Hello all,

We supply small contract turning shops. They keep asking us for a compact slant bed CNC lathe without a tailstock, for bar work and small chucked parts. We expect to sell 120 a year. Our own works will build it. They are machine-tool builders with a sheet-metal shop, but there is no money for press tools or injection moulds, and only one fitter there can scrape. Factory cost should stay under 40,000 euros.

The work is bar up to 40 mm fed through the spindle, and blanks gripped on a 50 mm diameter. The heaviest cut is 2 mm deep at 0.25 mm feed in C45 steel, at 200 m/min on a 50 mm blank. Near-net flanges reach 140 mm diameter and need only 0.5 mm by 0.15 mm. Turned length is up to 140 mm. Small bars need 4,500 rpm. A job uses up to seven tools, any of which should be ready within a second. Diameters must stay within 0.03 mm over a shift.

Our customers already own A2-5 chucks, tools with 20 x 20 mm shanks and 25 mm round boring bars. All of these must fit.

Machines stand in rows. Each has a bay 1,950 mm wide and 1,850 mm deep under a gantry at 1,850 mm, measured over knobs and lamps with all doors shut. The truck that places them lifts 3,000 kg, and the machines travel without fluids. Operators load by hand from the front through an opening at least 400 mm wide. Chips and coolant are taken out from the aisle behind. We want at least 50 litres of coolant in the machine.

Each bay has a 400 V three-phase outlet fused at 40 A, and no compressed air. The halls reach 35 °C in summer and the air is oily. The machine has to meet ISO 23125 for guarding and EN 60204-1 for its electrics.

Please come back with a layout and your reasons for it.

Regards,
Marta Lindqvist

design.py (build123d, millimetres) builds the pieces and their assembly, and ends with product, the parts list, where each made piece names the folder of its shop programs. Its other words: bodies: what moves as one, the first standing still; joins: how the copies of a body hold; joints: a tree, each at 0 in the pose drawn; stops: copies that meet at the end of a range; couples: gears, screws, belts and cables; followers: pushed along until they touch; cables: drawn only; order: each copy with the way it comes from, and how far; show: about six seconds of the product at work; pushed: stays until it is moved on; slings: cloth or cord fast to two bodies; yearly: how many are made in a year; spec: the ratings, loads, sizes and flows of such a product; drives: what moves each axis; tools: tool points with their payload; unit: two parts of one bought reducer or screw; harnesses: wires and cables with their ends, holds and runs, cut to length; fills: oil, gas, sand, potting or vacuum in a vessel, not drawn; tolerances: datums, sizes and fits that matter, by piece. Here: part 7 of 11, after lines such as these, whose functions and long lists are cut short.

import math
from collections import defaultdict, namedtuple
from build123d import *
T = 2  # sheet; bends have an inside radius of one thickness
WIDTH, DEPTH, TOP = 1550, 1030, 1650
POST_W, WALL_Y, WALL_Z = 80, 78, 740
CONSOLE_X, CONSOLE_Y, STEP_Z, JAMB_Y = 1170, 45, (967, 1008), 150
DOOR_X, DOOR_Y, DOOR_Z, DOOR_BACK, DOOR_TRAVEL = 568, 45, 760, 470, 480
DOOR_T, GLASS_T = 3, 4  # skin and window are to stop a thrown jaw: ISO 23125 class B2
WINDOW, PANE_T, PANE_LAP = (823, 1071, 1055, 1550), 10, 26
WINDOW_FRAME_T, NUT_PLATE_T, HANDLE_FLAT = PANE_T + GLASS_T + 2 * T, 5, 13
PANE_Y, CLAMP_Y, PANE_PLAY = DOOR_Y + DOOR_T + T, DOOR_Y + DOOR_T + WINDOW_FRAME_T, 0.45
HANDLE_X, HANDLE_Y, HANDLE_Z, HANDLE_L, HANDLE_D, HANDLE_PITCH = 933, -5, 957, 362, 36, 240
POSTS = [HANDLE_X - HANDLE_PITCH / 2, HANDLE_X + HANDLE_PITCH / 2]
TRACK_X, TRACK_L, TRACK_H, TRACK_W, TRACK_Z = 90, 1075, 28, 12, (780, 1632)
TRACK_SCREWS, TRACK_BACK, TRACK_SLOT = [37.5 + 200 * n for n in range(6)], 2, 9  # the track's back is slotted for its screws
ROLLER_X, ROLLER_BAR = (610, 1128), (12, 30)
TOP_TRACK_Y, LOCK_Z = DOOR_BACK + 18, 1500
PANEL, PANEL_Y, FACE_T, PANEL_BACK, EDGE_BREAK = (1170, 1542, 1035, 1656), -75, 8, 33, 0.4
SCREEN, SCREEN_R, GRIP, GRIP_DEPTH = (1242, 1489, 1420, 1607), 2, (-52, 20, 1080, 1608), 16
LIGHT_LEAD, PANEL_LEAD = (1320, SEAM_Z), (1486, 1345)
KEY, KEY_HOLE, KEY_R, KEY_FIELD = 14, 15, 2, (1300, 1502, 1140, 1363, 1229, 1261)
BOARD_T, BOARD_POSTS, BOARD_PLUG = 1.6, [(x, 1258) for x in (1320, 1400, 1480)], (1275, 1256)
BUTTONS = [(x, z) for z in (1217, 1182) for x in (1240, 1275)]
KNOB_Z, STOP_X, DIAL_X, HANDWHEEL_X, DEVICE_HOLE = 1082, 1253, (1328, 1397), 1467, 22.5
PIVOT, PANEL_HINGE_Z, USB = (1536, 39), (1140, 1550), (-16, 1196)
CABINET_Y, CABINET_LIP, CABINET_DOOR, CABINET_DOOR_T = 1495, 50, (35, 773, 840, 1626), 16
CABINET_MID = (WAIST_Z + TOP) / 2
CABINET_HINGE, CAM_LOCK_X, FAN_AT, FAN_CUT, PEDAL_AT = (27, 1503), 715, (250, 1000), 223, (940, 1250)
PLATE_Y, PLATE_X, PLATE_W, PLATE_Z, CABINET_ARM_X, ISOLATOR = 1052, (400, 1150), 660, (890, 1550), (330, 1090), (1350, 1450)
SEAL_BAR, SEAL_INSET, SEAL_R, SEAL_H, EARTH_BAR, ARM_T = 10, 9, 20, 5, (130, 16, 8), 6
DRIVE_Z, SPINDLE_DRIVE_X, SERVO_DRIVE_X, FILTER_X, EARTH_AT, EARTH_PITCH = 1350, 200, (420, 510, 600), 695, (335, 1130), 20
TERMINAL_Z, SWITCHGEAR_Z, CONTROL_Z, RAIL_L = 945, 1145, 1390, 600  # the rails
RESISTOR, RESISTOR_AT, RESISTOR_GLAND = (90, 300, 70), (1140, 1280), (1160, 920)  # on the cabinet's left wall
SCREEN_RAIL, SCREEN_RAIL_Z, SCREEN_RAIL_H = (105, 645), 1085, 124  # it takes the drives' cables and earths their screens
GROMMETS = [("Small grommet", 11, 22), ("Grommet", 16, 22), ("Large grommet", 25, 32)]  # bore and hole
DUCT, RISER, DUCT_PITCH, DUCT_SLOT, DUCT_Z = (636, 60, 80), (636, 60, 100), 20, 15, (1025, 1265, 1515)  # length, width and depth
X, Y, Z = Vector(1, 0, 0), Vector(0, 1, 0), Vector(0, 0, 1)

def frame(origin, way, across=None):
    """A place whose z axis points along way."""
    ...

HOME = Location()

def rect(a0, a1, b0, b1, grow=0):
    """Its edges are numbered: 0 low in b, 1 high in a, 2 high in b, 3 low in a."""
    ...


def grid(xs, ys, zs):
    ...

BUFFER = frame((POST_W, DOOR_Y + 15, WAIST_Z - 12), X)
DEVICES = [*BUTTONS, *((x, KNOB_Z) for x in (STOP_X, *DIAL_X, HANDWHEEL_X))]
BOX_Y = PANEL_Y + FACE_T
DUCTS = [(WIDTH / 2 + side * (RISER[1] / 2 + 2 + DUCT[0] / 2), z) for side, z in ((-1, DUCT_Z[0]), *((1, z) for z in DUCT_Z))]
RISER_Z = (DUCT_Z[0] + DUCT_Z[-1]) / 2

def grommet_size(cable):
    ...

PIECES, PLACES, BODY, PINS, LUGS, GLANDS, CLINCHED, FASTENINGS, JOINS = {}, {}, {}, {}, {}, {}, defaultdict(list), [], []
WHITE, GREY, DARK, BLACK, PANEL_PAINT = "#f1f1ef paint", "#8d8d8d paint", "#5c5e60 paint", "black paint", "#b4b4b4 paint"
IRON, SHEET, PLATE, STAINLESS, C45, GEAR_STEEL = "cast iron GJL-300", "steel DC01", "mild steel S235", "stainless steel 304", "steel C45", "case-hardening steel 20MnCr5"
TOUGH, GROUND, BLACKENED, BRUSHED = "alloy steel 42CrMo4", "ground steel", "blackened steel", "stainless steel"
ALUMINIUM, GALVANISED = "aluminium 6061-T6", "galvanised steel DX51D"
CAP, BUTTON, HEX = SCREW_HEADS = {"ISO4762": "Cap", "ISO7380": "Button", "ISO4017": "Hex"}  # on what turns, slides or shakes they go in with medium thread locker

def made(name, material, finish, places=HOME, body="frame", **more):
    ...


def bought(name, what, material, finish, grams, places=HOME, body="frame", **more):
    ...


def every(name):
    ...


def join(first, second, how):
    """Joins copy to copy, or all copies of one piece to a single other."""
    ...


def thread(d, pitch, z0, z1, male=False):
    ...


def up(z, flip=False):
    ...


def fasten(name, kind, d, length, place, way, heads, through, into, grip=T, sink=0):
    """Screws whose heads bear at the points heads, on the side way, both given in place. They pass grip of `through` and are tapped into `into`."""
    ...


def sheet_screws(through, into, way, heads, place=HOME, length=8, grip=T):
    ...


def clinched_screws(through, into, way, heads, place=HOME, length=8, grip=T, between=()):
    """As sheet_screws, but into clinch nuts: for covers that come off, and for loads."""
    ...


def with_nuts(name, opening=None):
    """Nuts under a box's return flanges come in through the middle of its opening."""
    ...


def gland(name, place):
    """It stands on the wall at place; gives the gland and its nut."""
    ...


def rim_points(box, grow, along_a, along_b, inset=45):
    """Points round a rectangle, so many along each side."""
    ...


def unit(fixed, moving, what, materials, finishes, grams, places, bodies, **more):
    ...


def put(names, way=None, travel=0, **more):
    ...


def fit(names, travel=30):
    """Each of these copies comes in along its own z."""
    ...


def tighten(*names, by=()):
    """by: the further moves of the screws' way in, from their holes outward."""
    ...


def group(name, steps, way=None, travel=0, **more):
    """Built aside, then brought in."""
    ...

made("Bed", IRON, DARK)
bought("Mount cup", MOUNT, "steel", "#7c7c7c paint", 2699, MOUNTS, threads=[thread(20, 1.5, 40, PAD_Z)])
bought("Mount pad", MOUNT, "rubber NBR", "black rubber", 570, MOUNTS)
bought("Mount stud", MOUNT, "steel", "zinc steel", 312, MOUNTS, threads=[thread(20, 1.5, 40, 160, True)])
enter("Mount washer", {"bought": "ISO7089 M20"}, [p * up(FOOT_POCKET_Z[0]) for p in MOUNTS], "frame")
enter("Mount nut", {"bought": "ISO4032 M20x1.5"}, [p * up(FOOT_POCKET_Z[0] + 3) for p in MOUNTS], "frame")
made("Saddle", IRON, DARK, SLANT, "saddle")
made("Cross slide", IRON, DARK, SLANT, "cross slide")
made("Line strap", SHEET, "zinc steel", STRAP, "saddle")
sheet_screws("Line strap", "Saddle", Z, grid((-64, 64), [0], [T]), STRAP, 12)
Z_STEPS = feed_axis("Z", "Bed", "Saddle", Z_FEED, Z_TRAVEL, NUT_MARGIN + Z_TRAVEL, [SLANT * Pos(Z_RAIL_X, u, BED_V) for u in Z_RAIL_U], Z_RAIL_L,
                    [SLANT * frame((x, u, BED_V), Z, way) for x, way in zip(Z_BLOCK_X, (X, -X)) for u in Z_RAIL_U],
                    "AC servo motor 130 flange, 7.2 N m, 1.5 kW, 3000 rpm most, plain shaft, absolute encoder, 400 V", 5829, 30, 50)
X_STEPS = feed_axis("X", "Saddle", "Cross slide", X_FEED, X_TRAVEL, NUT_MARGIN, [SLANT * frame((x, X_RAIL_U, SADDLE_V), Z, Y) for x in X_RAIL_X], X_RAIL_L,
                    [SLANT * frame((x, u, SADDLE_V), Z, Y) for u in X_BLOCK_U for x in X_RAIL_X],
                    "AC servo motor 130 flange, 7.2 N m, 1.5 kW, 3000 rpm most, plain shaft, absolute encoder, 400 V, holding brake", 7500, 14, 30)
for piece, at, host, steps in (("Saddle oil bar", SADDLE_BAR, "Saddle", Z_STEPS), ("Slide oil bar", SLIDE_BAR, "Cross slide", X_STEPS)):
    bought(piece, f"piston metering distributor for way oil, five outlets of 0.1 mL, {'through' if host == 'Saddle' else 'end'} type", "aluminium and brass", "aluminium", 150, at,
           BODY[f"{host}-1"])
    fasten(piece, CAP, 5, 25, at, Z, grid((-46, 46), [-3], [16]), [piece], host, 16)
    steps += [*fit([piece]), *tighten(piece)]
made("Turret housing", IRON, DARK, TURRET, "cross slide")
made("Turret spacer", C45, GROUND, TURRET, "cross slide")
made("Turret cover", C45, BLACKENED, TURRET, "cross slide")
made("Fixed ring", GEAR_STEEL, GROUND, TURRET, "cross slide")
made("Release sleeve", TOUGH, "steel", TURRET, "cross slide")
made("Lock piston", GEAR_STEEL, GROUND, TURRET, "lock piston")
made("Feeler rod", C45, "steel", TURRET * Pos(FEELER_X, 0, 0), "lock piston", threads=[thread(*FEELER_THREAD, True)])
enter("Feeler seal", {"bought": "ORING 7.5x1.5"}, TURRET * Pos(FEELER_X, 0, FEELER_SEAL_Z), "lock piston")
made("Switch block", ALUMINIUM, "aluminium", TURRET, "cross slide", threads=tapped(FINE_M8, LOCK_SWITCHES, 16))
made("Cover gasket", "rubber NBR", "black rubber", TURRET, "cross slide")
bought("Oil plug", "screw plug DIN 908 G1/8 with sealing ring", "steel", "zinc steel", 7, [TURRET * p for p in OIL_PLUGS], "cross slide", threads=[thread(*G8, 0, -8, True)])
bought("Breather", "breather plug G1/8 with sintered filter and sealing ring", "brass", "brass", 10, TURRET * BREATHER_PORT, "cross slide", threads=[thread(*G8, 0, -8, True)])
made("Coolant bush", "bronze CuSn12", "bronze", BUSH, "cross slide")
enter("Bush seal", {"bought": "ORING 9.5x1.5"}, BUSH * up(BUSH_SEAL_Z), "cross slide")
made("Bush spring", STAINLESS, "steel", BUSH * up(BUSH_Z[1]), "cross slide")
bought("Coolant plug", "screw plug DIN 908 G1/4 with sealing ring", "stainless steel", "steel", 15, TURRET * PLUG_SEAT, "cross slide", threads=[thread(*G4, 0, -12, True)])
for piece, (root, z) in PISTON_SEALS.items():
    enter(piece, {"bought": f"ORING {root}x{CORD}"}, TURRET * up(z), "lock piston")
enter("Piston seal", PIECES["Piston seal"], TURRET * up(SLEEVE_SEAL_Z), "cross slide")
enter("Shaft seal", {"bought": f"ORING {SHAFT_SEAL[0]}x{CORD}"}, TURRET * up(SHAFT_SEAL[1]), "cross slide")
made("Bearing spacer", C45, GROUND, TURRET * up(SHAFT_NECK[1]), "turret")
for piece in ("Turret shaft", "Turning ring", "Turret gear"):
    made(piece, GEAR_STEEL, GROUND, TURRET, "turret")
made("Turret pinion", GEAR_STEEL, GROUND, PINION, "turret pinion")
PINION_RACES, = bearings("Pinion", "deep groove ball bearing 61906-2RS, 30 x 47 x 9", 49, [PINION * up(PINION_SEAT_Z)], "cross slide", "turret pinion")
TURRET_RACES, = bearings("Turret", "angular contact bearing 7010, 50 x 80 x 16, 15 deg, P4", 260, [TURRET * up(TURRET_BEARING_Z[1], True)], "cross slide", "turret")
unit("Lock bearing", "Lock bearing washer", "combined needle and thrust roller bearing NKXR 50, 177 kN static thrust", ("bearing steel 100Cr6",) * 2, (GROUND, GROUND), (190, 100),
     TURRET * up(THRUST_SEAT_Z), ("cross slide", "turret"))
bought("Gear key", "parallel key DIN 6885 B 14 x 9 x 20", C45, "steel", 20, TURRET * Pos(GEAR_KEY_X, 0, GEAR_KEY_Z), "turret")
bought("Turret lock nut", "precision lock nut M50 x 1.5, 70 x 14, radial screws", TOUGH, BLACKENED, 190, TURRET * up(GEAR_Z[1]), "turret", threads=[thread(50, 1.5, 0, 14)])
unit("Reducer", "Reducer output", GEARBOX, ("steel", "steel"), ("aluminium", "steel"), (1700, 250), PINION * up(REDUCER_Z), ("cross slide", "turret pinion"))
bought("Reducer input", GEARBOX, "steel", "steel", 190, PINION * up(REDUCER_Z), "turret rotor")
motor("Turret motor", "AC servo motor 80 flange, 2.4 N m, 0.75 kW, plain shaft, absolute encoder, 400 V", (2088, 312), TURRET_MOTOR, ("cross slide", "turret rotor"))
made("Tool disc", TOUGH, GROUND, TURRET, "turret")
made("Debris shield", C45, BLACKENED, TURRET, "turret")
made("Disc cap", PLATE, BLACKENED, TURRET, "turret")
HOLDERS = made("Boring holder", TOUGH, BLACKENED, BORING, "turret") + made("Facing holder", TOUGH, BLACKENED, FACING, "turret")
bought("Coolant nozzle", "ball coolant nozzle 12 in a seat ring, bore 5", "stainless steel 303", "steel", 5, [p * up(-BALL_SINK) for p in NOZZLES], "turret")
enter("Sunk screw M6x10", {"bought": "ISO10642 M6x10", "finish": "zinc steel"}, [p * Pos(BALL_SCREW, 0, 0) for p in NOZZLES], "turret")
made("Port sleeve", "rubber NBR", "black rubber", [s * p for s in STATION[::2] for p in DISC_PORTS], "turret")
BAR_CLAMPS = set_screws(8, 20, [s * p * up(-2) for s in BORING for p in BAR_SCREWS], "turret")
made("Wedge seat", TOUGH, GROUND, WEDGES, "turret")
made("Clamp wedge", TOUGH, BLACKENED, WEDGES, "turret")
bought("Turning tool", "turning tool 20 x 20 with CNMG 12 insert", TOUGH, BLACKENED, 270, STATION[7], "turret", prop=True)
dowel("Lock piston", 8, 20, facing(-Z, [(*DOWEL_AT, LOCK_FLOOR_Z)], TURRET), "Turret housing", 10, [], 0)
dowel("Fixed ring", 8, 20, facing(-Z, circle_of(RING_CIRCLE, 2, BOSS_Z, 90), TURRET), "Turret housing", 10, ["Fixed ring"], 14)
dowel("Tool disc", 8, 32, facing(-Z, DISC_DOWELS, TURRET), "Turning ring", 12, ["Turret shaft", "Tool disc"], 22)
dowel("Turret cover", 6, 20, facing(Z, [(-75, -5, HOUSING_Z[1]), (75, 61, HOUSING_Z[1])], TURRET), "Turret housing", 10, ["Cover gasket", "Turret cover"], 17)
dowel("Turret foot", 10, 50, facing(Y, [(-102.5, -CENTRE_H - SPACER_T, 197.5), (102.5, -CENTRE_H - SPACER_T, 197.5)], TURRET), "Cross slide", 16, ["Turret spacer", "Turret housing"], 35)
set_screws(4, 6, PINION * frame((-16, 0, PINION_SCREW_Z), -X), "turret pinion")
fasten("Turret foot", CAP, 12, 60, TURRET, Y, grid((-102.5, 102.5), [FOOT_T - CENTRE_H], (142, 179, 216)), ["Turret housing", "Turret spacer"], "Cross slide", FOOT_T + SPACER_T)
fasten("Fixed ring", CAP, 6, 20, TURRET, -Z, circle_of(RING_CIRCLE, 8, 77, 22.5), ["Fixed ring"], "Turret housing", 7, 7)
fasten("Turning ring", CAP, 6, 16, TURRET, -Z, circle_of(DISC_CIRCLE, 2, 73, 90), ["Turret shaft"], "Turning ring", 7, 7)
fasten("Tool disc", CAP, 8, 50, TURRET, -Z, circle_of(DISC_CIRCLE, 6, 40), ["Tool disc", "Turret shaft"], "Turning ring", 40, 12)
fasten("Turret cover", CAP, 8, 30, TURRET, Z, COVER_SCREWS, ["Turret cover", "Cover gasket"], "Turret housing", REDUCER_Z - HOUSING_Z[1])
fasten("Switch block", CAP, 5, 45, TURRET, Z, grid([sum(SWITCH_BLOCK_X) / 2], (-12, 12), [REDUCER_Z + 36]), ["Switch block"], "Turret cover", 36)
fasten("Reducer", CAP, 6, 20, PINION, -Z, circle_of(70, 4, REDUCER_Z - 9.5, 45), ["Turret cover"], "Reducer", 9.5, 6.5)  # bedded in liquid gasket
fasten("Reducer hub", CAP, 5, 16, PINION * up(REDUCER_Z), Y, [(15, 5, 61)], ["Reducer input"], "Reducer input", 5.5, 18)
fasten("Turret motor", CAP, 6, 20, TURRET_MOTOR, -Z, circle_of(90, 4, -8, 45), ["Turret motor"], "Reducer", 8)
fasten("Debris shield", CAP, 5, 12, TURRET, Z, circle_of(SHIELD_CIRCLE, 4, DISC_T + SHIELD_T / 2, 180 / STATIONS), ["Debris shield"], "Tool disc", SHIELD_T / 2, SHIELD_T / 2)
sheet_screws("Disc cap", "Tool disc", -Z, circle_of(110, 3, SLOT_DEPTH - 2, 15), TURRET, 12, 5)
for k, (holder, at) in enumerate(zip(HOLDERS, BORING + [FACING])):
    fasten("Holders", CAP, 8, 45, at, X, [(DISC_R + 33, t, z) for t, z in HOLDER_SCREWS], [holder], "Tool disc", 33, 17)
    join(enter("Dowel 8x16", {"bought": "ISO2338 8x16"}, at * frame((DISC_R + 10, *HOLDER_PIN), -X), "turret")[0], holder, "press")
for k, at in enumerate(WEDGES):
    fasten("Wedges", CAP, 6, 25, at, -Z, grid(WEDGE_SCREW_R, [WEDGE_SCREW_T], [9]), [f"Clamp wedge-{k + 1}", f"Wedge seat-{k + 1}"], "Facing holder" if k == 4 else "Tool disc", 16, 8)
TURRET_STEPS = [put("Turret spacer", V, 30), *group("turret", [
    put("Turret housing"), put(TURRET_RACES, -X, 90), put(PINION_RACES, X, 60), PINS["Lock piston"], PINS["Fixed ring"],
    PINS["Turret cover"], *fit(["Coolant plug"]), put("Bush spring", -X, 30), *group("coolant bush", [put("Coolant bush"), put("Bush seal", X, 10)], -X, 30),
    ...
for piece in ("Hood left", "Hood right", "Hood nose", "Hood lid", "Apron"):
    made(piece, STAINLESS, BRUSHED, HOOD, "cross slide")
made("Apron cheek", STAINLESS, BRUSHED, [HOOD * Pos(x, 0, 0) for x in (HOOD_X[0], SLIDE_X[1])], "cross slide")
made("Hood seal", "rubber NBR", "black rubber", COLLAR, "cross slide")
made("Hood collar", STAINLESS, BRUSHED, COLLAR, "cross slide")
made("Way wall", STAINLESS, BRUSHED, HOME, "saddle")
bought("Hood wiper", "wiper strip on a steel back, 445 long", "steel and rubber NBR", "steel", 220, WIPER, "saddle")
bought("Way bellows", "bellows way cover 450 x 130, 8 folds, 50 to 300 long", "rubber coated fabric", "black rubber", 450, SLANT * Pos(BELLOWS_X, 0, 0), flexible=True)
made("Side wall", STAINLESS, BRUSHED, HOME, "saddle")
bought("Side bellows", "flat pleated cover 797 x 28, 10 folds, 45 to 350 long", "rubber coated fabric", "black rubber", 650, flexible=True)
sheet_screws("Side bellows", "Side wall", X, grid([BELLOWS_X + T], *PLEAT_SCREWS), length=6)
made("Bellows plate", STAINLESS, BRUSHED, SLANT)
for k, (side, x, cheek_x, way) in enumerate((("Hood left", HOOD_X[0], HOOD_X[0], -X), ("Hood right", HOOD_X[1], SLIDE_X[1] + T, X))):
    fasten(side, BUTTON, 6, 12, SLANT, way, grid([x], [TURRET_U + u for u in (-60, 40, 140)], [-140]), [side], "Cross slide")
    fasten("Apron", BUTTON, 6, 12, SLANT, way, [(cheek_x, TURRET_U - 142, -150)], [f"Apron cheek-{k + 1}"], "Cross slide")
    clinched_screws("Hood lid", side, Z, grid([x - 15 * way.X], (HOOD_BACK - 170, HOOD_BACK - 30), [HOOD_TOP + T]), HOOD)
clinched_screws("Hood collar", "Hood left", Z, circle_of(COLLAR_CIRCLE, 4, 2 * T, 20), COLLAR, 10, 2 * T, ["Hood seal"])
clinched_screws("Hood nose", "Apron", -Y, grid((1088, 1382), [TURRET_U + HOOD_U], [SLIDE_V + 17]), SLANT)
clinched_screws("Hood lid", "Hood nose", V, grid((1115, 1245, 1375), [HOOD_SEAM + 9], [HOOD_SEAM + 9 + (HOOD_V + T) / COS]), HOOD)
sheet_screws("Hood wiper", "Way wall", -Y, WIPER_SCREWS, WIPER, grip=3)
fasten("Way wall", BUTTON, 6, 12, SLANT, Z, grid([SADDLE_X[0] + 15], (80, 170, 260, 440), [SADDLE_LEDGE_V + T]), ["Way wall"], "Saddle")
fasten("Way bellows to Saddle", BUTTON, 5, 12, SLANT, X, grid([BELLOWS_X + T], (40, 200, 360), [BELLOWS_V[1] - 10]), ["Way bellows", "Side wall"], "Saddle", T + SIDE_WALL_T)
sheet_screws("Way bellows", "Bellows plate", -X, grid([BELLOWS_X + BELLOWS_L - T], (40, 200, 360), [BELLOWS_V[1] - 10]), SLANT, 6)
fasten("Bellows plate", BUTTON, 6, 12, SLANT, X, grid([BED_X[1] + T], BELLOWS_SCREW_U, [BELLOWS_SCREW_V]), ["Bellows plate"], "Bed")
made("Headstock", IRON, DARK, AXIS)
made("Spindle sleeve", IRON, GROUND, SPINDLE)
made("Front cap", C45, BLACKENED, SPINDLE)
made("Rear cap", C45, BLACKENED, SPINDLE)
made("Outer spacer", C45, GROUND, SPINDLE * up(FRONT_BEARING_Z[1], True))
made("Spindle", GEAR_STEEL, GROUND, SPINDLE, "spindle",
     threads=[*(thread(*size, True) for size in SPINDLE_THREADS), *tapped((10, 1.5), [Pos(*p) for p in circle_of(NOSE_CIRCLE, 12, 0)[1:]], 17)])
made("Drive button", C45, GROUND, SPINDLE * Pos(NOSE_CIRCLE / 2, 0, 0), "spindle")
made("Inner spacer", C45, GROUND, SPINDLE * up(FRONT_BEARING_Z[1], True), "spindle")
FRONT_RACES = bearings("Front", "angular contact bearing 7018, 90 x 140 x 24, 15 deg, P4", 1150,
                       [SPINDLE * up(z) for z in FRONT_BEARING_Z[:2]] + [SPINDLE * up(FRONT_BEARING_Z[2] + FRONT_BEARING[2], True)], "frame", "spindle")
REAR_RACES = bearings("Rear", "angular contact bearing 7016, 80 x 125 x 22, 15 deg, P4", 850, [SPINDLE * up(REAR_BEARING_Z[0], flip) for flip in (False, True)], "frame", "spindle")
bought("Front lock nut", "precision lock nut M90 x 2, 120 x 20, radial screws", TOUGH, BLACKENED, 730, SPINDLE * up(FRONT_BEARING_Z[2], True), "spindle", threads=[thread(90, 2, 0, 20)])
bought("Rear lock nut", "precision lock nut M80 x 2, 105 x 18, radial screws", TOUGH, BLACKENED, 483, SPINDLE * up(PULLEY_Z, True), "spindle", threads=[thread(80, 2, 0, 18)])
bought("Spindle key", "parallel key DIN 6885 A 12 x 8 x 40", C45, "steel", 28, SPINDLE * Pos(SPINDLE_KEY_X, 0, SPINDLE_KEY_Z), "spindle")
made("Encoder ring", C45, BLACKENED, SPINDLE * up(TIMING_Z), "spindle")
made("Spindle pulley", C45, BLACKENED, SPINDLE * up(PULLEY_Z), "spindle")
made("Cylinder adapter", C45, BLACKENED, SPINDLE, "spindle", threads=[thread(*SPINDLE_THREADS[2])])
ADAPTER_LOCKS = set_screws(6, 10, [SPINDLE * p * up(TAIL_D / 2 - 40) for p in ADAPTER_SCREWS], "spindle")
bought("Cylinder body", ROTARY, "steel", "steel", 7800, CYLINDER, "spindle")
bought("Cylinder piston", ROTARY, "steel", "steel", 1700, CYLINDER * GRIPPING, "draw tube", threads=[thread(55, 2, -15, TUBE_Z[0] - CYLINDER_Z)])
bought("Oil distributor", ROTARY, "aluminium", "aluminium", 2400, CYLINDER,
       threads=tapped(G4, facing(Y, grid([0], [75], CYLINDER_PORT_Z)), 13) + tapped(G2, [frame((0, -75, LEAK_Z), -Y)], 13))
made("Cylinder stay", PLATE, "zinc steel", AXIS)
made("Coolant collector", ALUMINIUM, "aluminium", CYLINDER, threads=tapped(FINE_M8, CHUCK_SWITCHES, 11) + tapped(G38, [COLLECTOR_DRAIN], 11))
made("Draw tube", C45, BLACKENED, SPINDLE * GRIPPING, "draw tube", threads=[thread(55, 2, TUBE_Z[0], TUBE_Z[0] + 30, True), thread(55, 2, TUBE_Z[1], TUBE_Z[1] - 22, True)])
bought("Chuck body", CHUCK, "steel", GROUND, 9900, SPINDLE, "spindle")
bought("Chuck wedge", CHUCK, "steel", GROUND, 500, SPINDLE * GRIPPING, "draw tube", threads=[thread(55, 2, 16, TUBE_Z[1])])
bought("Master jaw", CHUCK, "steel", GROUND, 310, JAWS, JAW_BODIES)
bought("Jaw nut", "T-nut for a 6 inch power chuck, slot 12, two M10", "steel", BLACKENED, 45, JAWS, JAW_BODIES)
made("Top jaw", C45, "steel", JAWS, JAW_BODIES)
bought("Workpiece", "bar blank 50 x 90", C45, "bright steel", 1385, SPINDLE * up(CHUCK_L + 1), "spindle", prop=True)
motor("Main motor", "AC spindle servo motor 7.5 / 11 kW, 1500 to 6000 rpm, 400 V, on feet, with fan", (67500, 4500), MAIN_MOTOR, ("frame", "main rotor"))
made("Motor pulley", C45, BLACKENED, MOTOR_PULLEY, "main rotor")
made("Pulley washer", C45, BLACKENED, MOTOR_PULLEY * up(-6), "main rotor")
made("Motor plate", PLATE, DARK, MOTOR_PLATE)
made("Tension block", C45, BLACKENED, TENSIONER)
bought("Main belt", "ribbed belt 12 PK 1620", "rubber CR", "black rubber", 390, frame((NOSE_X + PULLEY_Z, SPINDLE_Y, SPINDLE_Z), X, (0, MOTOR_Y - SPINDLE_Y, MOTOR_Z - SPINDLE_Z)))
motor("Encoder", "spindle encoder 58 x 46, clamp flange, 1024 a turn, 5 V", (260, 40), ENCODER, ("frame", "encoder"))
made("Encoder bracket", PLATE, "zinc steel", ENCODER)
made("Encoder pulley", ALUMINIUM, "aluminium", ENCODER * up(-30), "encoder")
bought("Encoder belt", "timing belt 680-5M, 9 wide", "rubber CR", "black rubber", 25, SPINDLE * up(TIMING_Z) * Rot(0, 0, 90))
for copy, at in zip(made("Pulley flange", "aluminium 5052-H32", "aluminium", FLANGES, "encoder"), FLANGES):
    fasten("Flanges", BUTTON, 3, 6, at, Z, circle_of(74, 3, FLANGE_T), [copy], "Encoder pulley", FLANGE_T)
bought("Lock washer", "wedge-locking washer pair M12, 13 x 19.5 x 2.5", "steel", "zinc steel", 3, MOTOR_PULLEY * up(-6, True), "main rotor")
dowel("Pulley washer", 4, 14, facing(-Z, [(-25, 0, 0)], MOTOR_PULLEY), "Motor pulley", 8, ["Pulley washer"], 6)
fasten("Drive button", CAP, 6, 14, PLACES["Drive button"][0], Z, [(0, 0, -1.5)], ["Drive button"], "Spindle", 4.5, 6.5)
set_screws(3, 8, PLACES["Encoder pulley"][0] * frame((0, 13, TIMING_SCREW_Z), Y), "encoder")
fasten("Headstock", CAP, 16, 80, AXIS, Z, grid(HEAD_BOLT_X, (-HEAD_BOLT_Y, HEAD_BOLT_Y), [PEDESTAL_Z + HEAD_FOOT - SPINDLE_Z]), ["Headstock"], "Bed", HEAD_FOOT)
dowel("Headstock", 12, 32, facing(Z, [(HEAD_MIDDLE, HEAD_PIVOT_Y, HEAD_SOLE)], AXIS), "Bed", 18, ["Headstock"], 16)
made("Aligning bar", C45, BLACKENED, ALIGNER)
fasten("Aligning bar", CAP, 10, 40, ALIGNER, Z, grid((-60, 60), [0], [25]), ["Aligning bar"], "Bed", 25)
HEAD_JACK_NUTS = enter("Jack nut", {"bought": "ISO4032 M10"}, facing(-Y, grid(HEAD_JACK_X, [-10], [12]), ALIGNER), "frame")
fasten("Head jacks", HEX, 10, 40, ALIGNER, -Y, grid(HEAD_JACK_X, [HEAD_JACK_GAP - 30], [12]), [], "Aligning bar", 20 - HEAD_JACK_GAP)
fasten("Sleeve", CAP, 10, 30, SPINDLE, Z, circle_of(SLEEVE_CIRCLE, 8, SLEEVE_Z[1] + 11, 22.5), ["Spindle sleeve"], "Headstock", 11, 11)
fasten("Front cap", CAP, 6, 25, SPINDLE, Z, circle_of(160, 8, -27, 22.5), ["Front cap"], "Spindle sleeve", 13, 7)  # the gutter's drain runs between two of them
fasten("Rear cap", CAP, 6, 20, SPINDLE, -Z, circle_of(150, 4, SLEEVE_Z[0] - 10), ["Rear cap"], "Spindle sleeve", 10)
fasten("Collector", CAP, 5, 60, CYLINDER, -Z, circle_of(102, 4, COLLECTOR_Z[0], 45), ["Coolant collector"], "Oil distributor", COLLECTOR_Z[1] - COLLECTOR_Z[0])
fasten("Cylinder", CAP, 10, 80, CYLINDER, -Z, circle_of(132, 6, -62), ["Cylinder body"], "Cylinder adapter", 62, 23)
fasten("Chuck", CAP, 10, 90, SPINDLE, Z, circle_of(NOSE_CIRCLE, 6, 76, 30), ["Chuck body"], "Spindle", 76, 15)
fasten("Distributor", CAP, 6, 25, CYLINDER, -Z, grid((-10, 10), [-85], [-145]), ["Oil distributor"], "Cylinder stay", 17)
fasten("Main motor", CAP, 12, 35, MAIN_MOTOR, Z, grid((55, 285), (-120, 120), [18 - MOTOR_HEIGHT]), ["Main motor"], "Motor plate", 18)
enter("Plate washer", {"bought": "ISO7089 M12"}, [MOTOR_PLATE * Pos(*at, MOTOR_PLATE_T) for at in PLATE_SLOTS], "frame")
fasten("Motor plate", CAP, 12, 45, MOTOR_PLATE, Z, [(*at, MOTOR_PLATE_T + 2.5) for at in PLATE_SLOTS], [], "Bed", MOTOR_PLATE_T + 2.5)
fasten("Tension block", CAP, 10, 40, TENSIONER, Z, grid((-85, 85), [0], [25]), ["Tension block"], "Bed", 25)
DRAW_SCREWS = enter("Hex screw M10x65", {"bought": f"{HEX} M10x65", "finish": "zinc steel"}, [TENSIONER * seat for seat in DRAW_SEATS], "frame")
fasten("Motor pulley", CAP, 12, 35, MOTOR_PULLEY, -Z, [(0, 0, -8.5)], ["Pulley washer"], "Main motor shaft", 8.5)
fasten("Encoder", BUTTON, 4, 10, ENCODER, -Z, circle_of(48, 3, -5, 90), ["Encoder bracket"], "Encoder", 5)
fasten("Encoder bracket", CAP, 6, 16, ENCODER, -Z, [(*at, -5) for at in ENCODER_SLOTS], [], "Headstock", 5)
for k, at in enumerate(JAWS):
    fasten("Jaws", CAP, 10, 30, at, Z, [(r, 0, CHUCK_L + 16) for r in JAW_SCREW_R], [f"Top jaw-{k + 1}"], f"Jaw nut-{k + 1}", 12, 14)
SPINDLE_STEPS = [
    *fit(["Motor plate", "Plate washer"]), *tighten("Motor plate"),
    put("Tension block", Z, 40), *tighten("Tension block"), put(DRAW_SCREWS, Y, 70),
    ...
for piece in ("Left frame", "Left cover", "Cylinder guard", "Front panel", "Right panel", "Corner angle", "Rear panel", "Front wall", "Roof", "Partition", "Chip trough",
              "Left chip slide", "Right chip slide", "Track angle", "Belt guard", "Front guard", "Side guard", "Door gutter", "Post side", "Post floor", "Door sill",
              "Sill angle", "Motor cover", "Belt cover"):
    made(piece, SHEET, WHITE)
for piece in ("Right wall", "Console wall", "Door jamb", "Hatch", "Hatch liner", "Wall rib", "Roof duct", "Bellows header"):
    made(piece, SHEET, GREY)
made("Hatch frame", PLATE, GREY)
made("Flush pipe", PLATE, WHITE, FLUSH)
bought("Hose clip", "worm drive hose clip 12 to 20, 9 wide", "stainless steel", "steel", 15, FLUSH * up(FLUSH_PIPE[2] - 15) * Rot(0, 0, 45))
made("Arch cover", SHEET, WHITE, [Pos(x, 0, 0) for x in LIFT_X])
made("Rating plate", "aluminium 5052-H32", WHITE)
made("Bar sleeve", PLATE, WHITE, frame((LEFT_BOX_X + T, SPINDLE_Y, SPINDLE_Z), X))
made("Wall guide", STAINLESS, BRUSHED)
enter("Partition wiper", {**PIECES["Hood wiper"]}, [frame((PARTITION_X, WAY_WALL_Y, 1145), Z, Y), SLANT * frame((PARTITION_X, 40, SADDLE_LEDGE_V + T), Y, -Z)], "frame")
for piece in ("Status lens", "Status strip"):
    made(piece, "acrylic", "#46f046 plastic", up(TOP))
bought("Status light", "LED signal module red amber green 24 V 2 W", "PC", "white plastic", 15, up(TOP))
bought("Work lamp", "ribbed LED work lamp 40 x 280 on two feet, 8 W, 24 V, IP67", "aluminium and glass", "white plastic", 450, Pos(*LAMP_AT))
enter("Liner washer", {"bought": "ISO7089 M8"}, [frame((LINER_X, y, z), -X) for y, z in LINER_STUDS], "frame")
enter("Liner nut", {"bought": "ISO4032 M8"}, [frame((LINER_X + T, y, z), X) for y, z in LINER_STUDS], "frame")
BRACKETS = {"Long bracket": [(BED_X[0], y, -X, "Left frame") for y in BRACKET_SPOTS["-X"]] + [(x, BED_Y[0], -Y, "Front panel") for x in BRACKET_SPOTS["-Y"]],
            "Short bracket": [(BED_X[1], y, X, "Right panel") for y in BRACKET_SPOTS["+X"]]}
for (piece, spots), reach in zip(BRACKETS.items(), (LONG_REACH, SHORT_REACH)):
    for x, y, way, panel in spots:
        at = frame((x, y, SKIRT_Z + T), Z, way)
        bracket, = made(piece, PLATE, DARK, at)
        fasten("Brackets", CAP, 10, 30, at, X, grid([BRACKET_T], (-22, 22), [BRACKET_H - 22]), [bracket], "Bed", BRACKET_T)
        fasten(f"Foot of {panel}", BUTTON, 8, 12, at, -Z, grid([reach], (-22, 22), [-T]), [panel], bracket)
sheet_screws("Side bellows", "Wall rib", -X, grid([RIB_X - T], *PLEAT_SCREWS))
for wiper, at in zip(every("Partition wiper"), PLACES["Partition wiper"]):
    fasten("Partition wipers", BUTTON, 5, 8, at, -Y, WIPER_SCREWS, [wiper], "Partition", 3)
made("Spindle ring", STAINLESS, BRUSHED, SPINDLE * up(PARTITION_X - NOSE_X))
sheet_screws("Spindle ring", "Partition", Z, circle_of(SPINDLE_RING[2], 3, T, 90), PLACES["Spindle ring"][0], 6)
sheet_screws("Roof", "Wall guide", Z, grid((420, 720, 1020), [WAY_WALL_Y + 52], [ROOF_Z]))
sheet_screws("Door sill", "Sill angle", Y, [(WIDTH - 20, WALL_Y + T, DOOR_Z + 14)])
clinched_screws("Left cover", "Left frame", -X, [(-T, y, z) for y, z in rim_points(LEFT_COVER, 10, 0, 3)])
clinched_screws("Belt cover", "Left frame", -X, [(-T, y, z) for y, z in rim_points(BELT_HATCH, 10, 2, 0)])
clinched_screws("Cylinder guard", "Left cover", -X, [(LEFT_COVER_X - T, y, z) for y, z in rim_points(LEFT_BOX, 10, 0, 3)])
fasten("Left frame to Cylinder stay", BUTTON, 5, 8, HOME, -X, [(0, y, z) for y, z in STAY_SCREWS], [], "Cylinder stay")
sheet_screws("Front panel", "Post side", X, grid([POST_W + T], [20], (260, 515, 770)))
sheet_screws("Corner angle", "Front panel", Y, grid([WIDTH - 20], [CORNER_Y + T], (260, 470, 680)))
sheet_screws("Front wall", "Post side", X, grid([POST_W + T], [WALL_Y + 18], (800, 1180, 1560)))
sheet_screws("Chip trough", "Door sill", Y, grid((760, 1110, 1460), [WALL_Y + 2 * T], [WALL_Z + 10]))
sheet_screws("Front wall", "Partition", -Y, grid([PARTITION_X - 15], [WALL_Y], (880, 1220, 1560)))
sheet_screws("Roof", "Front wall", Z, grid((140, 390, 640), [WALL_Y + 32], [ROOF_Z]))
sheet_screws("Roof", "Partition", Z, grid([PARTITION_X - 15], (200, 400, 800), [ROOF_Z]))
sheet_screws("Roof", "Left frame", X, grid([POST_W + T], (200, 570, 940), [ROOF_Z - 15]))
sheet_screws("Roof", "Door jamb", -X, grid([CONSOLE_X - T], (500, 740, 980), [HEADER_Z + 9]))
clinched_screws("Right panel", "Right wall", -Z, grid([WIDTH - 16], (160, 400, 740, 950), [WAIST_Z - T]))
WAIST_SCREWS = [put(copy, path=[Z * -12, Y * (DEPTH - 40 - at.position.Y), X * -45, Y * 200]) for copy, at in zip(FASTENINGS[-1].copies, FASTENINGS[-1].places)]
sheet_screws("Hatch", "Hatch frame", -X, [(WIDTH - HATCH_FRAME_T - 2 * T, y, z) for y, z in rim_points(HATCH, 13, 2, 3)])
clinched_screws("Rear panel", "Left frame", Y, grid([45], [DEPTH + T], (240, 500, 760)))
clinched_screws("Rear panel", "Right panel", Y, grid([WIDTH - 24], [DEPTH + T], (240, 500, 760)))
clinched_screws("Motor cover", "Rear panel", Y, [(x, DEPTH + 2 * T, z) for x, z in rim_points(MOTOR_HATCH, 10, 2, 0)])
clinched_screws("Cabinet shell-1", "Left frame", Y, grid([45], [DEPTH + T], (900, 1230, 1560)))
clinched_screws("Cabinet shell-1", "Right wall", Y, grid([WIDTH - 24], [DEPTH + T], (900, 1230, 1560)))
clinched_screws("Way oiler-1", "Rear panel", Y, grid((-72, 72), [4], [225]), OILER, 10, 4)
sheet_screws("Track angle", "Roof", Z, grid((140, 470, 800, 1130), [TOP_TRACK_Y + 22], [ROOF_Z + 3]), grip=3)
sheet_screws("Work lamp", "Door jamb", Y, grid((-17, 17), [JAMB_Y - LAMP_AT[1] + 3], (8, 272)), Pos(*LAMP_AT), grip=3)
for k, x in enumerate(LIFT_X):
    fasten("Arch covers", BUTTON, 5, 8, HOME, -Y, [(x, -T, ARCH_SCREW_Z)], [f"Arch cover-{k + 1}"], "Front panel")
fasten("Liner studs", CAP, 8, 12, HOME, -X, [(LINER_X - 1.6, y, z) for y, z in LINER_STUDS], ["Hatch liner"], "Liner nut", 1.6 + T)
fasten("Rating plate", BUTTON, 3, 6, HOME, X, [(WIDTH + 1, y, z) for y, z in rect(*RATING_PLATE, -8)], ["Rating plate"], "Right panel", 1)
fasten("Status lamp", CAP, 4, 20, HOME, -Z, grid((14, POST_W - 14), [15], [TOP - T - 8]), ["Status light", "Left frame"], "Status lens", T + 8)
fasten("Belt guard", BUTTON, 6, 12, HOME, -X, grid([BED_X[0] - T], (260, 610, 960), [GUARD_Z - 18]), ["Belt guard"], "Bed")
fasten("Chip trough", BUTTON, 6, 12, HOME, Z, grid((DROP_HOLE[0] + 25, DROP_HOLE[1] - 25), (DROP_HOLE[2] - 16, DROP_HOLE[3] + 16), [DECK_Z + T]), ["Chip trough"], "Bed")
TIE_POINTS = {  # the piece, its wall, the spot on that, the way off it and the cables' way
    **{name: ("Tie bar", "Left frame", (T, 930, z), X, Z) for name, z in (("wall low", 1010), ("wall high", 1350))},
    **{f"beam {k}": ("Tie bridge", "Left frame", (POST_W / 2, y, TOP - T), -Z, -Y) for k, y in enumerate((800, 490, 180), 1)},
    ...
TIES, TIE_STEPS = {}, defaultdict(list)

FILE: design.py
for name, (piece, wall, seat, off, way) in TIE_POINTS.items():
    TIES[name], = made(piece, SHEET, WHITE, frame(seat, off, way if piece == "Tie bar" else way.cross(off)),
                       {"Panel box": "panel", "Panel back": "panel", "Cabinet door": "cabinet door 1"}.get(wall, "frame"))
    join(TIES[name], f"{wall}-1", "weld")  # spot welds; white also on the grey walls
    TIE_STEPS[wall] += fit([TIES[name]], 100)
CLIPS = {"way oil": [("Cabinet shell", (x, DEPTH, 940), -Y, X) for x in (400, 540)]}  # the wall, the spot on it, the way off it and the line's way
CLIPS_ON = defaultdict(list)
for wall, seat, off, way in (clip for clips in CLIPS.values() for clip in clips):
    CLIPS_ON[wall] += bought("Cable clip", "self-adhesive cable clip 7, base 24 x 24", "PA6", "white plastic", 2, frame(seat, off, way))
    join(CLIPS_ON[wall][-1], f"{wall}-1", "glue")

# ---- Door
TRACKS = [Pos(TRACK_X, y, z) for y, z in zip((WALL_Y, TOP_TRACK_Y), TRACK_Z)]
BARS = [Pos(0, y, z) for y, z in zip((DOOR_Y + DOOR_T, DOOR_BACK - ROLLER_BAR[0]), TRACK_Z)]
HANDLE, INTERLOCK = frame((HANDLE_X, HANDLE_Y, HANDLE_Z), X, -Z), "guard locking switch 40 x 44 x 190, side entry, 1300 N, 24 V"
made("Door", SHEET, GREY, HOME, "door")
made("Door rib", PLATE, GREY, [Pos(x, 0, 0) for x in (DOOR_X + 3, CONSOLE_X - 6)], "door")
made("Roller bar", PLATE, GREY, BARS, "door")
made("Window frame", PLATE, GREY, HOME, "door")
made("Window pane", "PC", "clear", HOME, "door")
bought("Window glass", "toughened glass pane 300 x 547 x 4, edges ground", "glass", "clear", 1640, HOME, "door")
made("Window gasket", "rubber NBR", "black rubber", [HOME, Pos(0, WINDOW_FRAME_T - T - 0.5, 0)], "door")
made("Nut plate", PLATE, GREY, HOME, "door")
made("Window clamp", SHEET, GREY, HOME, "door")
made("Handle bar", ALUMINIUM, "aluminium", HANDLE, "door")
made("Handle post", ALUMINIUM, "aluminium", [frame((x, DOOR_Y, HANDLE_Z), -Y) for x in POSTS], "door")
bought("Door roller", "track roller 24 on a ball bearing, stud M6", "steel", "steel", 25, [bar * frame((x, ROLLER_BAR[0], 0), Y) for bar in BARS for x in ROLLER_X], "door",
       threads=[thread(6, 1, 0, -10, True)])
bought("Door track", "C roller track 28 x 12, 1075 long, slotted 4.5 x 9 at 200", "steel", "zinc steel", 1500, TRACKS)
bought("Door buffer", "rubber buffer 16 x 8, stud M5", "rubber NR", "black rubber", 4, BUFFER, threads=[thread(5, 0.8, 0, -6, True)])
bought("Door lock", INTERLOCK, "PA6-GF30", "#c0281e plastic", 420)
bought("Lock tongue", "straight actuator for a safety door switch", "stainless steel 304", "steel", 35, HOME, "door")
for piece in ("Door rib", "Roller bar", "Window frame", "Nut plate"):
    join(piece, "Door", "weld")  # MIG, stitched
sheet_screws("Window clamp", "Window frame", Y, [(x, CLAMP_Y + T, z) for x, z in rim_points(WINDOW, PANE_LAP + 11, 2, 4, 20)])
fasten("Handle", CAP, 8, 70, HOME, Y, grid(POSTS, [CLAMP_Y], [HANDLE_Z]), ["Window frame", "Door"], "Handle bar", CLAMP_Y - HANDLE_Y - HANDLE_FLAT)
fasten("Lock tongue", BUTTON, 4, 8, HOME, -X, grid([CONSOLE_X - DOOR_T - NUT_PLATE_T - 4], [60], (LOCK_Z - 19, LOCK_Z + 19)), ["Lock tongue"], "Nut plate", 4)
sheet_screws("Door jamb", "Door lock", -X, grid([CONSOLE_X], [84], (LOCK_Z - 140, LOCK_Z - 30)), length=12)
for k, host, spots in ((0, "Front wall", range(3)), (0, "Door sill", range(3, 6)), (1, "Track angle", range(6))):
    fasten("Tracks", BUTTON, 4, 6, TRACKS[k], -Y, [(TRACK_SCREWS[n], -TRACK_BACK, 0) for n in spots], [f"Door track-{k + 1}"], host, TRACK_BACK)

# ---- Control panel
on_face = lambda x, z: frame((x, PANEL_Y, z), -Y, X)
NECK, USB_PLACE = [thread(22, 1, 0, -20, True)], frame((PANEL[1] - GRIP_DEPTH, *USB), X, Y)
PANEL_HINGES, KEY_BOARD = [Pos(*PIVOT, z) for z in PANEL_HINGE_Z], frame((KEY_FIELD[4], BOX_Y + T + BOARD_T, KEY_FIELD[2]), -Y, X)
FACE_SCREWS, DISPLAY_SCREWS = [(x, z) for x in (1197, 1515) for z in (1062, 1345, 1629)], rect(*SCREEN, 10)
BOARD_SCREWS = [(x, KEY_FIELD[3] + 9) for x in (1240, 1365, 1490)] + [(x, KEY_FIELD[2] - 9) for x in (1310, 1490)] + [(1240, KEY_FIELD[5] - 9)]
for piece in ("Panel box", "Panel grip", "Panel back"):
    made(piece, SHEET, PANEL_PAINT, HOME, "panel")
made("Panel face", ALUMINIUM, "#45474f paint", HOME, "panel")
made("Key board", "FR4", "green plastic", KEY_BOARD, "panel")
bought("Key mat", "silicone key mat, 115 keys with carbon pills", "silicone", "#2e2f33 plastic", 380, HOME, "panel")
bought("Control unit", "CNC control with 12.1 inch screen, 24 V 40 W", "aluminium and glass", "#1c1c1e plastic", 2600, HOME, "panel")
bought("Light bar", "LED light bar 290 x 6, 24 V 1 W", "PC", "#7da562 plastic", 8, HOME, "panel")
bought("Push button", "flush metal push button 22 mm, 1 NO, 24 V", "stainless steel", "#dcdfe8 plastic", 30, [on_face(*b) for b in BUTTONS], "panel", threads=NECK)
bought("USB socket", "USB panel socket 22 mm", "PA6", "grey plastic", 20, USB_PLACE, "panel", threads=NECK)
unit("Stop collar", "Stop head", "emergency stop button 22 mm, head 40, yellow collar 60, 2 NC", ("PA6", "PA6"), ("#f2c20a plastic", "#e0302a plastic"), (46, 14),
     on_face(STOP_X, KNOB_Z), ("panel", "stop button"), threads=NECK)
unit("Override dial", "Override knob", "rotary override switch, 13 steps, 24 V", ("aluminium", "aluminium"), ("#dcdfe8 plastic",) * 2, (70, 25),
     [on_face(x, KNOB_Z) for x in DIAL_X], ("panel", ["feed knob", "speed knob"]), threads=NECK)
unit("Handwheel base", "Handwheel", "handwheel encoder 60, 100 steps, 5 V", ("aluminium", "aluminium"), ("#dcdfe8 plastic",) * 2, (110, 120),
     on_face(HANDWHEEL_X, KNOB_Z), ("panel", "handwheel"), threads=NECK)
unit("Hinge wall leaf", "Hinge panel leaf", "torque hinge 80 x 45, 3 N m", ("steel", "steel"), (BLACKENED, BLACKENED), (190, 170), PANEL_HINGES, ("frame", "panel"))


def grommets(places, body="frame", cable=16):
    name, bore, hole = grommet_size(cable)
    return bought(name, f"rubber grommet for a hole of {hole}, bore {bore}", "rubber NBR", "black rubber", 2, places, body)


def device_nuts(places, body):
    return bought("Device nut", "panel nut M22 x 1", "brass", "nickel", 7, places, body, threads=[thread(22, 1, 0, 4)])


FACE_NUTS, USB_NUT = device_nuts([on_face(*d) * up(-FACE_T - T - 4) for d in DEVICES], "panel"), device_nuts(USB_PLACE * up(-T - 4), "panel")
PANEL_GLAND = gland("panel", frame((PANEL_LEAD[0], CONSOLE_Y + T, PANEL_LEAD[1]), Y))
PANEL_GROMMET = grommets(frame((PANEL_LEAD[0], PANEL_BACK - T, PANEL_LEAD[1]), Y), "panel", GROMMETS[-1][1])
join("Panel grip", "Panel box", "weld")  # TIG
join("Light bar", "Panel face", "glue")
fasten("Panel face", BUTTON, 3, 6, HOME, Y, [(x, BOX_Y + T, z) for x, z in FACE_SCREWS], ["Panel box"], "Panel face")
fasten("Control unit", BUTTON, 3, 8, HOME, Y, [(x, BOX_Y + 2 * T, z) for x, z in DISPLAY_SCREWS], ["Control unit", "Panel box"], "Panel face", 2 * T)
fasten("Key board", BUTTON, 3, 8, HOME, Y, [(x, BOX_Y + T + BOARD_T, z) for x, z in BOARD_SCREWS], ["Key board", "Panel box"], "Panel face", T + BOARD_T)
fasten("Key board", BUTTON, 3, 8, HOME, Y, [(x, BOX_Y + T + BOARD_T, z) for x, z in BOARD_POSTS], ["Key board"], "Panel face", T + BOARD_T)
bought("Board spacer", "spacer sleeve 3.2 x 6 x 2", "brass", "nickel", 0.3, [frame((x, BOX_Y, z), Y) for x, z in BOARD_POSTS], "panel")
clinched_screws("Panel back", "Panel box", Y, [(x, PANEL_BACK, z) for x, z in rim_points(PANEL, -12, 2, 0, 140) + rim_points(PANEL, -12, 0, 3)])
for k, at in enumerate(PANEL_HINGES):
    fasten("Panel leaves", BUTTON, 4, 6, at, -Y, grid([-28], [-6 - T], (-28, 0, 28)), ["Panel back"], f"Hinge panel leaf-{k + 1}")
    fasten("Wall leaves", BUTTON, 4, 6, at, Y, grid([-28], [6 + T], (-28, 0, 28)), ["Console wall"], f"Hinge wall leaf-{k + 1}")
PANEL_STEPS = [*with_nuts("Panel box", (sum(PANEL[:2]) / 2, PANEL_BACK, sum(PANEL[2:]) / 2)), put("Panel grip", path=[X * -40, Y * 120]), *TIE_STEPS["Panel box"],
               put("Panel face", -Y, 20), *tighten("Panel face"), put("Light bar", -Y, 20), put("Key mat", Y, 130),
               put("Board spacer", Y, 120), put("Key board", Y, 120), *tighten("Key board"), put("Control unit", Y, 120), *tighten("Control unit"), put("Push button", -Y, 50),
               put(["Stop collar", "Stop head"], -Y, 50),
               put(["Override dial", "Override knob"], -Y, 50), put(["Handwheel base", "Handwheel"], -Y, 50), put(FACE_NUTS, Y, 110), put("USB socket", X, 70), put(USB_NUT, -X, 50),
               *group("panel back", [put("Panel back"), *TIE_STEPS["Panel back"], put(PANEL_GROMMET, Y, 20),
                                     put(["Hinge wall leaf", "Hinge panel leaf"], Y, 20), *tighten("Panel leaves")], Y, 30),
               *tighten("Panel back to Panel box")]
DOOR_STEPS = [put("Door"), put("Door rib", -Z, 40), put("Roller bar", Y, 40), put("Window frame", Y, 40), put("Nut plate", Y, 40), put("Window gasket-1", Y, 40),
              *(put(layer, Y, 40) for layer in ("Window pane", "Window glass", "Window gasket-2", "Window clamp")), *tighten("Window clamp to Window frame"),
              put("Handle post", -Y, 20), put("Handle bar", -Y, 20), *tighten("Handle"), put("Door roller", Y, 20), put("Lock tongue", -X, 40), *tighten("Lock tongue")]
CONSOLE_STEPS = [*with_nuts("Right wall"), put("Hatch frame", -X, 60), put("Wall rib", -X, 60), put("Console wall", -X, 60), put("Door jamb", -X, 150),
                 put("Roof duct", path=[X * -20, Z * -70]), put("Bellows header", -Z, 60), *TIE_STEPS["Console wall"],
                 *group("hatch", [put("Hatch liner"), put("Liner nut", X, 40), put("Hatch", X, 40), put("Liner washer", -X, 10), *tighten("Liner studs")], -X, 60),
                 *tighten("Hatch to Hatch frame", by=[X * -50, Y * 1000]),
                 put("Door lock", X, 160), *tighten("Door jamb to Door lock"), put("Work lamp", Y, 40), *tighten("Work lamp to Door jamb"),
                 put(PANEL_GLAND[0], Y, 20), put(PANEL_GLAND[1], -Y, 20), *group("control panel", PANEL_STEPS, -Y, 80), *tighten("Wall leaves")]

DOOR_OPEN = {copy: X * -DOOR_TRAVEL for copy, body in BODY.items() if body == "door"}
ENCLOSURE_STEPS = [
    *(put(f"{piece}-{k + 1}", way, 30) for piece, spots in BRACKETS.items() for k, (_, _, way, _) in enumerate(spots)), *tighten("Brackets"),
    put("Belt guard", -X, 400), *tighten("Belt guard"), put("Partition wiper", X, 30), *tighten("Partition wipers"),
    put("Hose clip", Y, 30), put("Spindle ring", X, 230), *tighten("Spindle ring to Partition"),
    *group("left frame", [*with_nuts("Left frame"), put("Post floor", X, 90), put("Post side", X, 20), *TIE_STEPS["Left frame"],
                          put("Status lens", Z, 40), put("Status strip", -Y, 20),
                          put("Status light", path=[Z * -90, Y * 150]), *tighten("Status lamp", by=[Z * -70, Y * 150]), put("Door buffer", X, 20)], -X, 200),
    *tighten("Foot of Left frame", "Left frame to Cylinder stay"), *group("front wall", [put("Front wall"), put("Door sill", X, 20)], -Y, 150),
    *tighten("Front wall to Post side", "Front wall to Partition", "Chip trough to Door sill"),
    *group("roof", [put("Roof"), *TIE_STEPS["Roof"]], Z, 100), *tighten("Roof to Front wall", "Roof to Partition"),
    *tighten("Roof to Left frame", by=[X * 100, Z * -100, Y * 1000]),
    put("Wall guide", path=[Y * 30, Z * -40, Y * 200]), *tighten("Roof to Wall guide"), put("Track angle", Z, 50), *tighten("Track angle to Roof"), put("Door track", -Y, 30),
    *tighten("Tracks"), *group("door", DOOR_STEPS, X, 620), *group("skirt", [
        *with_nuts("Right panel"), put(["Corner angle", "Sill angle", "Side guard"], -X, 60), put("Rating plate", X, 20), *tighten("Rating plate"),
        *group("front panel", [put("Front panel"), put(["Front guard", "Door gutter"], Y, 60)], -Y, 200), *tighten("Corner angle to Front panel", by=[X * -60]),
        put("Arch cover", -Y, 20), *tighten("Arch covers")], path=[Y * -80, X * 200]),
    *tighten("Foot of Front panel", "Foot of Right panel", "Front panel to Post side", "Door sill to Sill angle"), *group("console", CONSOLE_STEPS, X, 420), *WAIST_SCREWS,
    *tighten("Roof to Door jamb"),
    *({**step, "aside": DOOR_OPEN} for step in tighten("Side bellows to Wall rib", by=[Y * -250, X * -400, Y * -500])),
    *group("left cover", with_nuts("Left cover"), -X, 80), *tighten("Left cover to Left frame"),
    *group("cylinder guard", [put("Cylinder guard"), put("Bar sleeve", X, 180)], -X, 60), *tighten("Cylinder guard to Left cover"),
    *group("rear panel", with_nuts("Rear panel"), Y, 60), *tighten("Rear panel to Left frame", "Rear panel to Right panel"),
    put("Motor cover", Y, 20), *tighten("Motor cover to Rear panel"), put("Belt cover", -X, 20), *tighten("Belt cover to Left frame")]
TROUGH_STEPS = [*group("trough", [put("Chip trough"), put("Left chip slide", Z, 300), put("Right chip slide", Z, 300), put("Flush pipe", Y, 30)], Z, 200), *tighten("Chip trough")]

# ---- Cabinet
OTHER_DOOR = Pos(WIDTH, 0, 2 * CABINET_MID) * Rot(0, 180, 0)
DOORS, DOOR_BODIES, DOOR_FACE = [HOME, OTHER_DOOR], ["cabinet door 1", "cabinet door 2"], CABINET_Y + CABINET_DOOR_T
HINGE_SPOTS = [(x, CABINET_HINGE[1], CABINET_MID + dz) for x in (CABINET_HINGE[0], WIDTH - CABINET_HINGE[0]) for dz in (-280, 280)]
CAM_LOCKS = [door * frame((CAM_LOCK_X, DOOR_FACE, CABINET_MID), Y, X) for door in DOORS]
FILTERS = [door * frame((FAN_AT[0], DOOR_FACE, FAN_AT[1]), Y, X) for door in DOORS]
on_plate = lambda x, z: frame((x, PLATE_Y, z), Y, -X)
MAIN_SWITCH = frame((0, *ISOLATOR), -X, -Y)
PLATES, GRILLES = ("Drive plate", "Control plate"), ("Filter fan", "Outlet filter")
for piece in ("Cabinet shell", "Cabinet top", "Cabinet floor"):
    made(piece, SHEET, WHITE)
made("Cabinet post", PLATE, WHITE)
made("Cabinet arm", PLATE, DARK, [Pos(x, 0, 0) for x in CABINET_ARM_X])
made("Cabinet door", SHEET, WHITE, DOORS, DOOR_BODIES)
made("Seal frame", PLATE, WHITE, DOORS, DOOR_BODIES)
bought("Door seal", "self-adhesive hollow door seal 8 x 5, ring of 2940", "rubber EPDM", "black rubber", 85, DOORS, DOOR_BODIES)
join("Seal frame", "Cabinet door", "weld")  # MIG, stitched and sealed
join("Door seal", "Seal frame", "glue")
for piece in PLATES:
    made(piece, GALVANISED, "zinc steel")
bought("Hinge pin half", "weld-on lift-off hinge 12 x 80, half with the pin", PLATE, WHITE, 46, [Pos(*p) for p in HINGE_SPOTS])
bought("Hinge socket half", "weld-on lift-off hinge 12 x 80, half with the socket", PLATE, WHITE, 31, [Pos(*p) * Rot(0, 0, 180 * (k // 2)) for k, p in enumerate(HINGE_SPOTS)],
       [b for b in DOOR_BODIES for _ in (1, 2)])
unit("Cam lock", "Lock cam", "quarter-turn cabinet lock, square 8", ("zinc", "steel"), ("chrome", "zinc steel"), (50, 35), CAM_LOCKS, (DOOR_BODIES, ["cam 1", "cam 2"]),
     threads=[thread(22, 1, 0, -18, True)])
LOCK_NUTS = device_nuts([p * up(-T - 4) for p in CAM_LOCKS], DOOR_BODIES)
bought("Filter fan", "screw-on filter fan 255 x 255, 230 m3/h, 24 V 24 W", "ABS V0", "light grey plastic", 2000, FILTERS[0], DOOR_BODIES[0])
bought("Outlet filter", "cabinet outlet filter, cut-out 223", "ABS V0", "light grey plastic", 560, FILTERS[1], DOOR_BODIES[1])
unit("Isolator", "Isolator handle", "lockable main switch 3-pole 63 A 400 V, with earth terminal", ("PA6-GF30 V0", "PA6"), ("grey plastic", "#c0281e plastic"), (330, 50),
     MAIN_SWITCH, ("frame", "main switch"))
bought("Spindle drive", "spindle drive 11 kW, 400 V, 27 A, with safe torque off and standstill output", "aluminium and PC V0", "dark grey plastic", 8500,
       on_plate(SPINDLE_DRIVE_X, DRIVE_Z))
bought("Servo drive", "book-size servo drive with lugs, 1.5 kW, 400 V, 5.4 A, with safe torque off", "aluminium and PC V0", "dark grey plastic", 2100,
       [on_plate(x, DRIVE_Z) for x in SERVO_DRIVE_X])
RESISTOR_PLACE = frame((0, *RESISTOR_AT), -X, -Y)
bought("Braking resistor", "braking resistor 40 ohm, 600 W, 800 V, IP54, in a touch guard, with thermal switch", "aluminium and steel", "zinc steel", 2100, RESISTOR_PLACE)
clinched_screws("Braking resistor-1", "Cabinet shell", Z, grid([0], (-RESISTOR[1] / 2 - 7, RESISTOR[1] / 2 + 7), [3]), RESISTOR_PLACE, grip=3)
bought("Line filter", "three-phase EMC line filter 480 V 42 A, book-size", "aluminium and copper", "aluminium", 2600, on_plate(FILTER_X, DRIVE_Z))
EARTH_PLACE = frame((EARTH_AT[0], PLATE_Y, EARTH_AT[1]), Y, X)
made("Earth bar", "copper", "copper", EARTH_PLACE)
clinched_screws("Earth bar", "Drive plate", Z, grid((-55, 55), [0], EARTH_BAR[2:]), EARTH_PLACE, 12, EARTH_BAR[2])
SCREEN_PLACE, RISER_PLACE = frame((sum(SCREEN_RAIL) / 2, PLATE_Y, SCREEN_RAIL_Z), Y, Z), frame((WIDTH / 2, DEPTH + T, RISER_Z), Y, Z)
made("Screen rail", GALVANISED, "zinc steel", SCREEN_PLACE)
sheet_screws("Screen rail", "Drive plate", Y, grid((SCREEN_RAIL[0] - 18, SCREEN_RAIL[1] + 18), [PLATE_Y + 3], [SCREEN_RAIL_Z]), grip=3)
bought("Wire duct", f"slotted wire duct 60 x 80, {DUCT[0]} long", "PVC", "grey plastic", 220, [on_plate(*at) for at in DUCTS])
bought("Riser duct", f"wire duct 60 x 100, {RISER[0]} long", "PVC", "grey plastic", 380, RISER_PLACE)
LIDS = bought("Duct lid", f"snap-on lid for wire duct 60, {DUCT[0] - 4} long", "PVC", "grey plastic", 90,
              [*PLACES["Wire duct"], RISER_PLACE * up(RISER[2] - DUCT[2])])
for lid, duct in zip(LIDS, [*every("Wire duct"), "Riser duct"]):
    join(lid, duct, "snap")
sheet_screws("Riser duct", "Cabinet shell", Z, grid((-190, 190), [0], [2]), RISER_PLACE)
RAIL_DEVICES = {"Power supply": ("rail power supply 24 V 20 A 480 W", "light grey", 1039),
                "Safety relay": ("safety relay 24 V, two-channel inputs, delayed outputs", "yellow", 380),
                "Power terminals": ("12 rail terminals 10 mm2 57 A, with plug-in bridges and earth terminals", "light grey", 200),
                "Servo breaker": ("circuit breaker 3-pole 400 V 20 A", "white", 204),
                "IO module": ("PLC module 24 V 14 in 10 out", "dark grey", 598), "Breaker": ("circuit breaker 3-pole 400 V", "white", 204),
                "Main contactor": ("rail contactor 55 wide, 3-pole 50 A, coil 24 V DC", "grey", 900), "Pump contactor": ("rail contactor 45 wide, 3-pole 9 A, coil 24 V DC", "grey", 129),
                "Fuse block": ("24 V distribution block on a rail, ten outlets with 4 A fuses and their returns", "light grey", 210),
                "Terminal row": ("20 rail terminals 4 mm2 32 A, with plug-in bridges and earth terminals", "light grey", 170),
                "End stop": ("screwless end clip with a spring claw, for a 35 rail, 10 wide", "light grey", 12)}
RAIL_ROWS = [(0, TERMINAL_Z, ["Terminal row", "Power terminals", "Terminal row", "Terminal row"]),
             (1, CONTROL_Z, ["Power supply", "Fuse block", "End stop", "Safety relay"] + ["IO module"] * 3),
             (1, SWITCHGEAR_Z, ["Servo breaker"] + ["Main contactor"] * 2 + ["Pump contactor"] * 2 + ["Breaker"] * 5), (1, TERMINAL_Z, ["Terminal row"])]
PLATE_STEPS = [[], []]
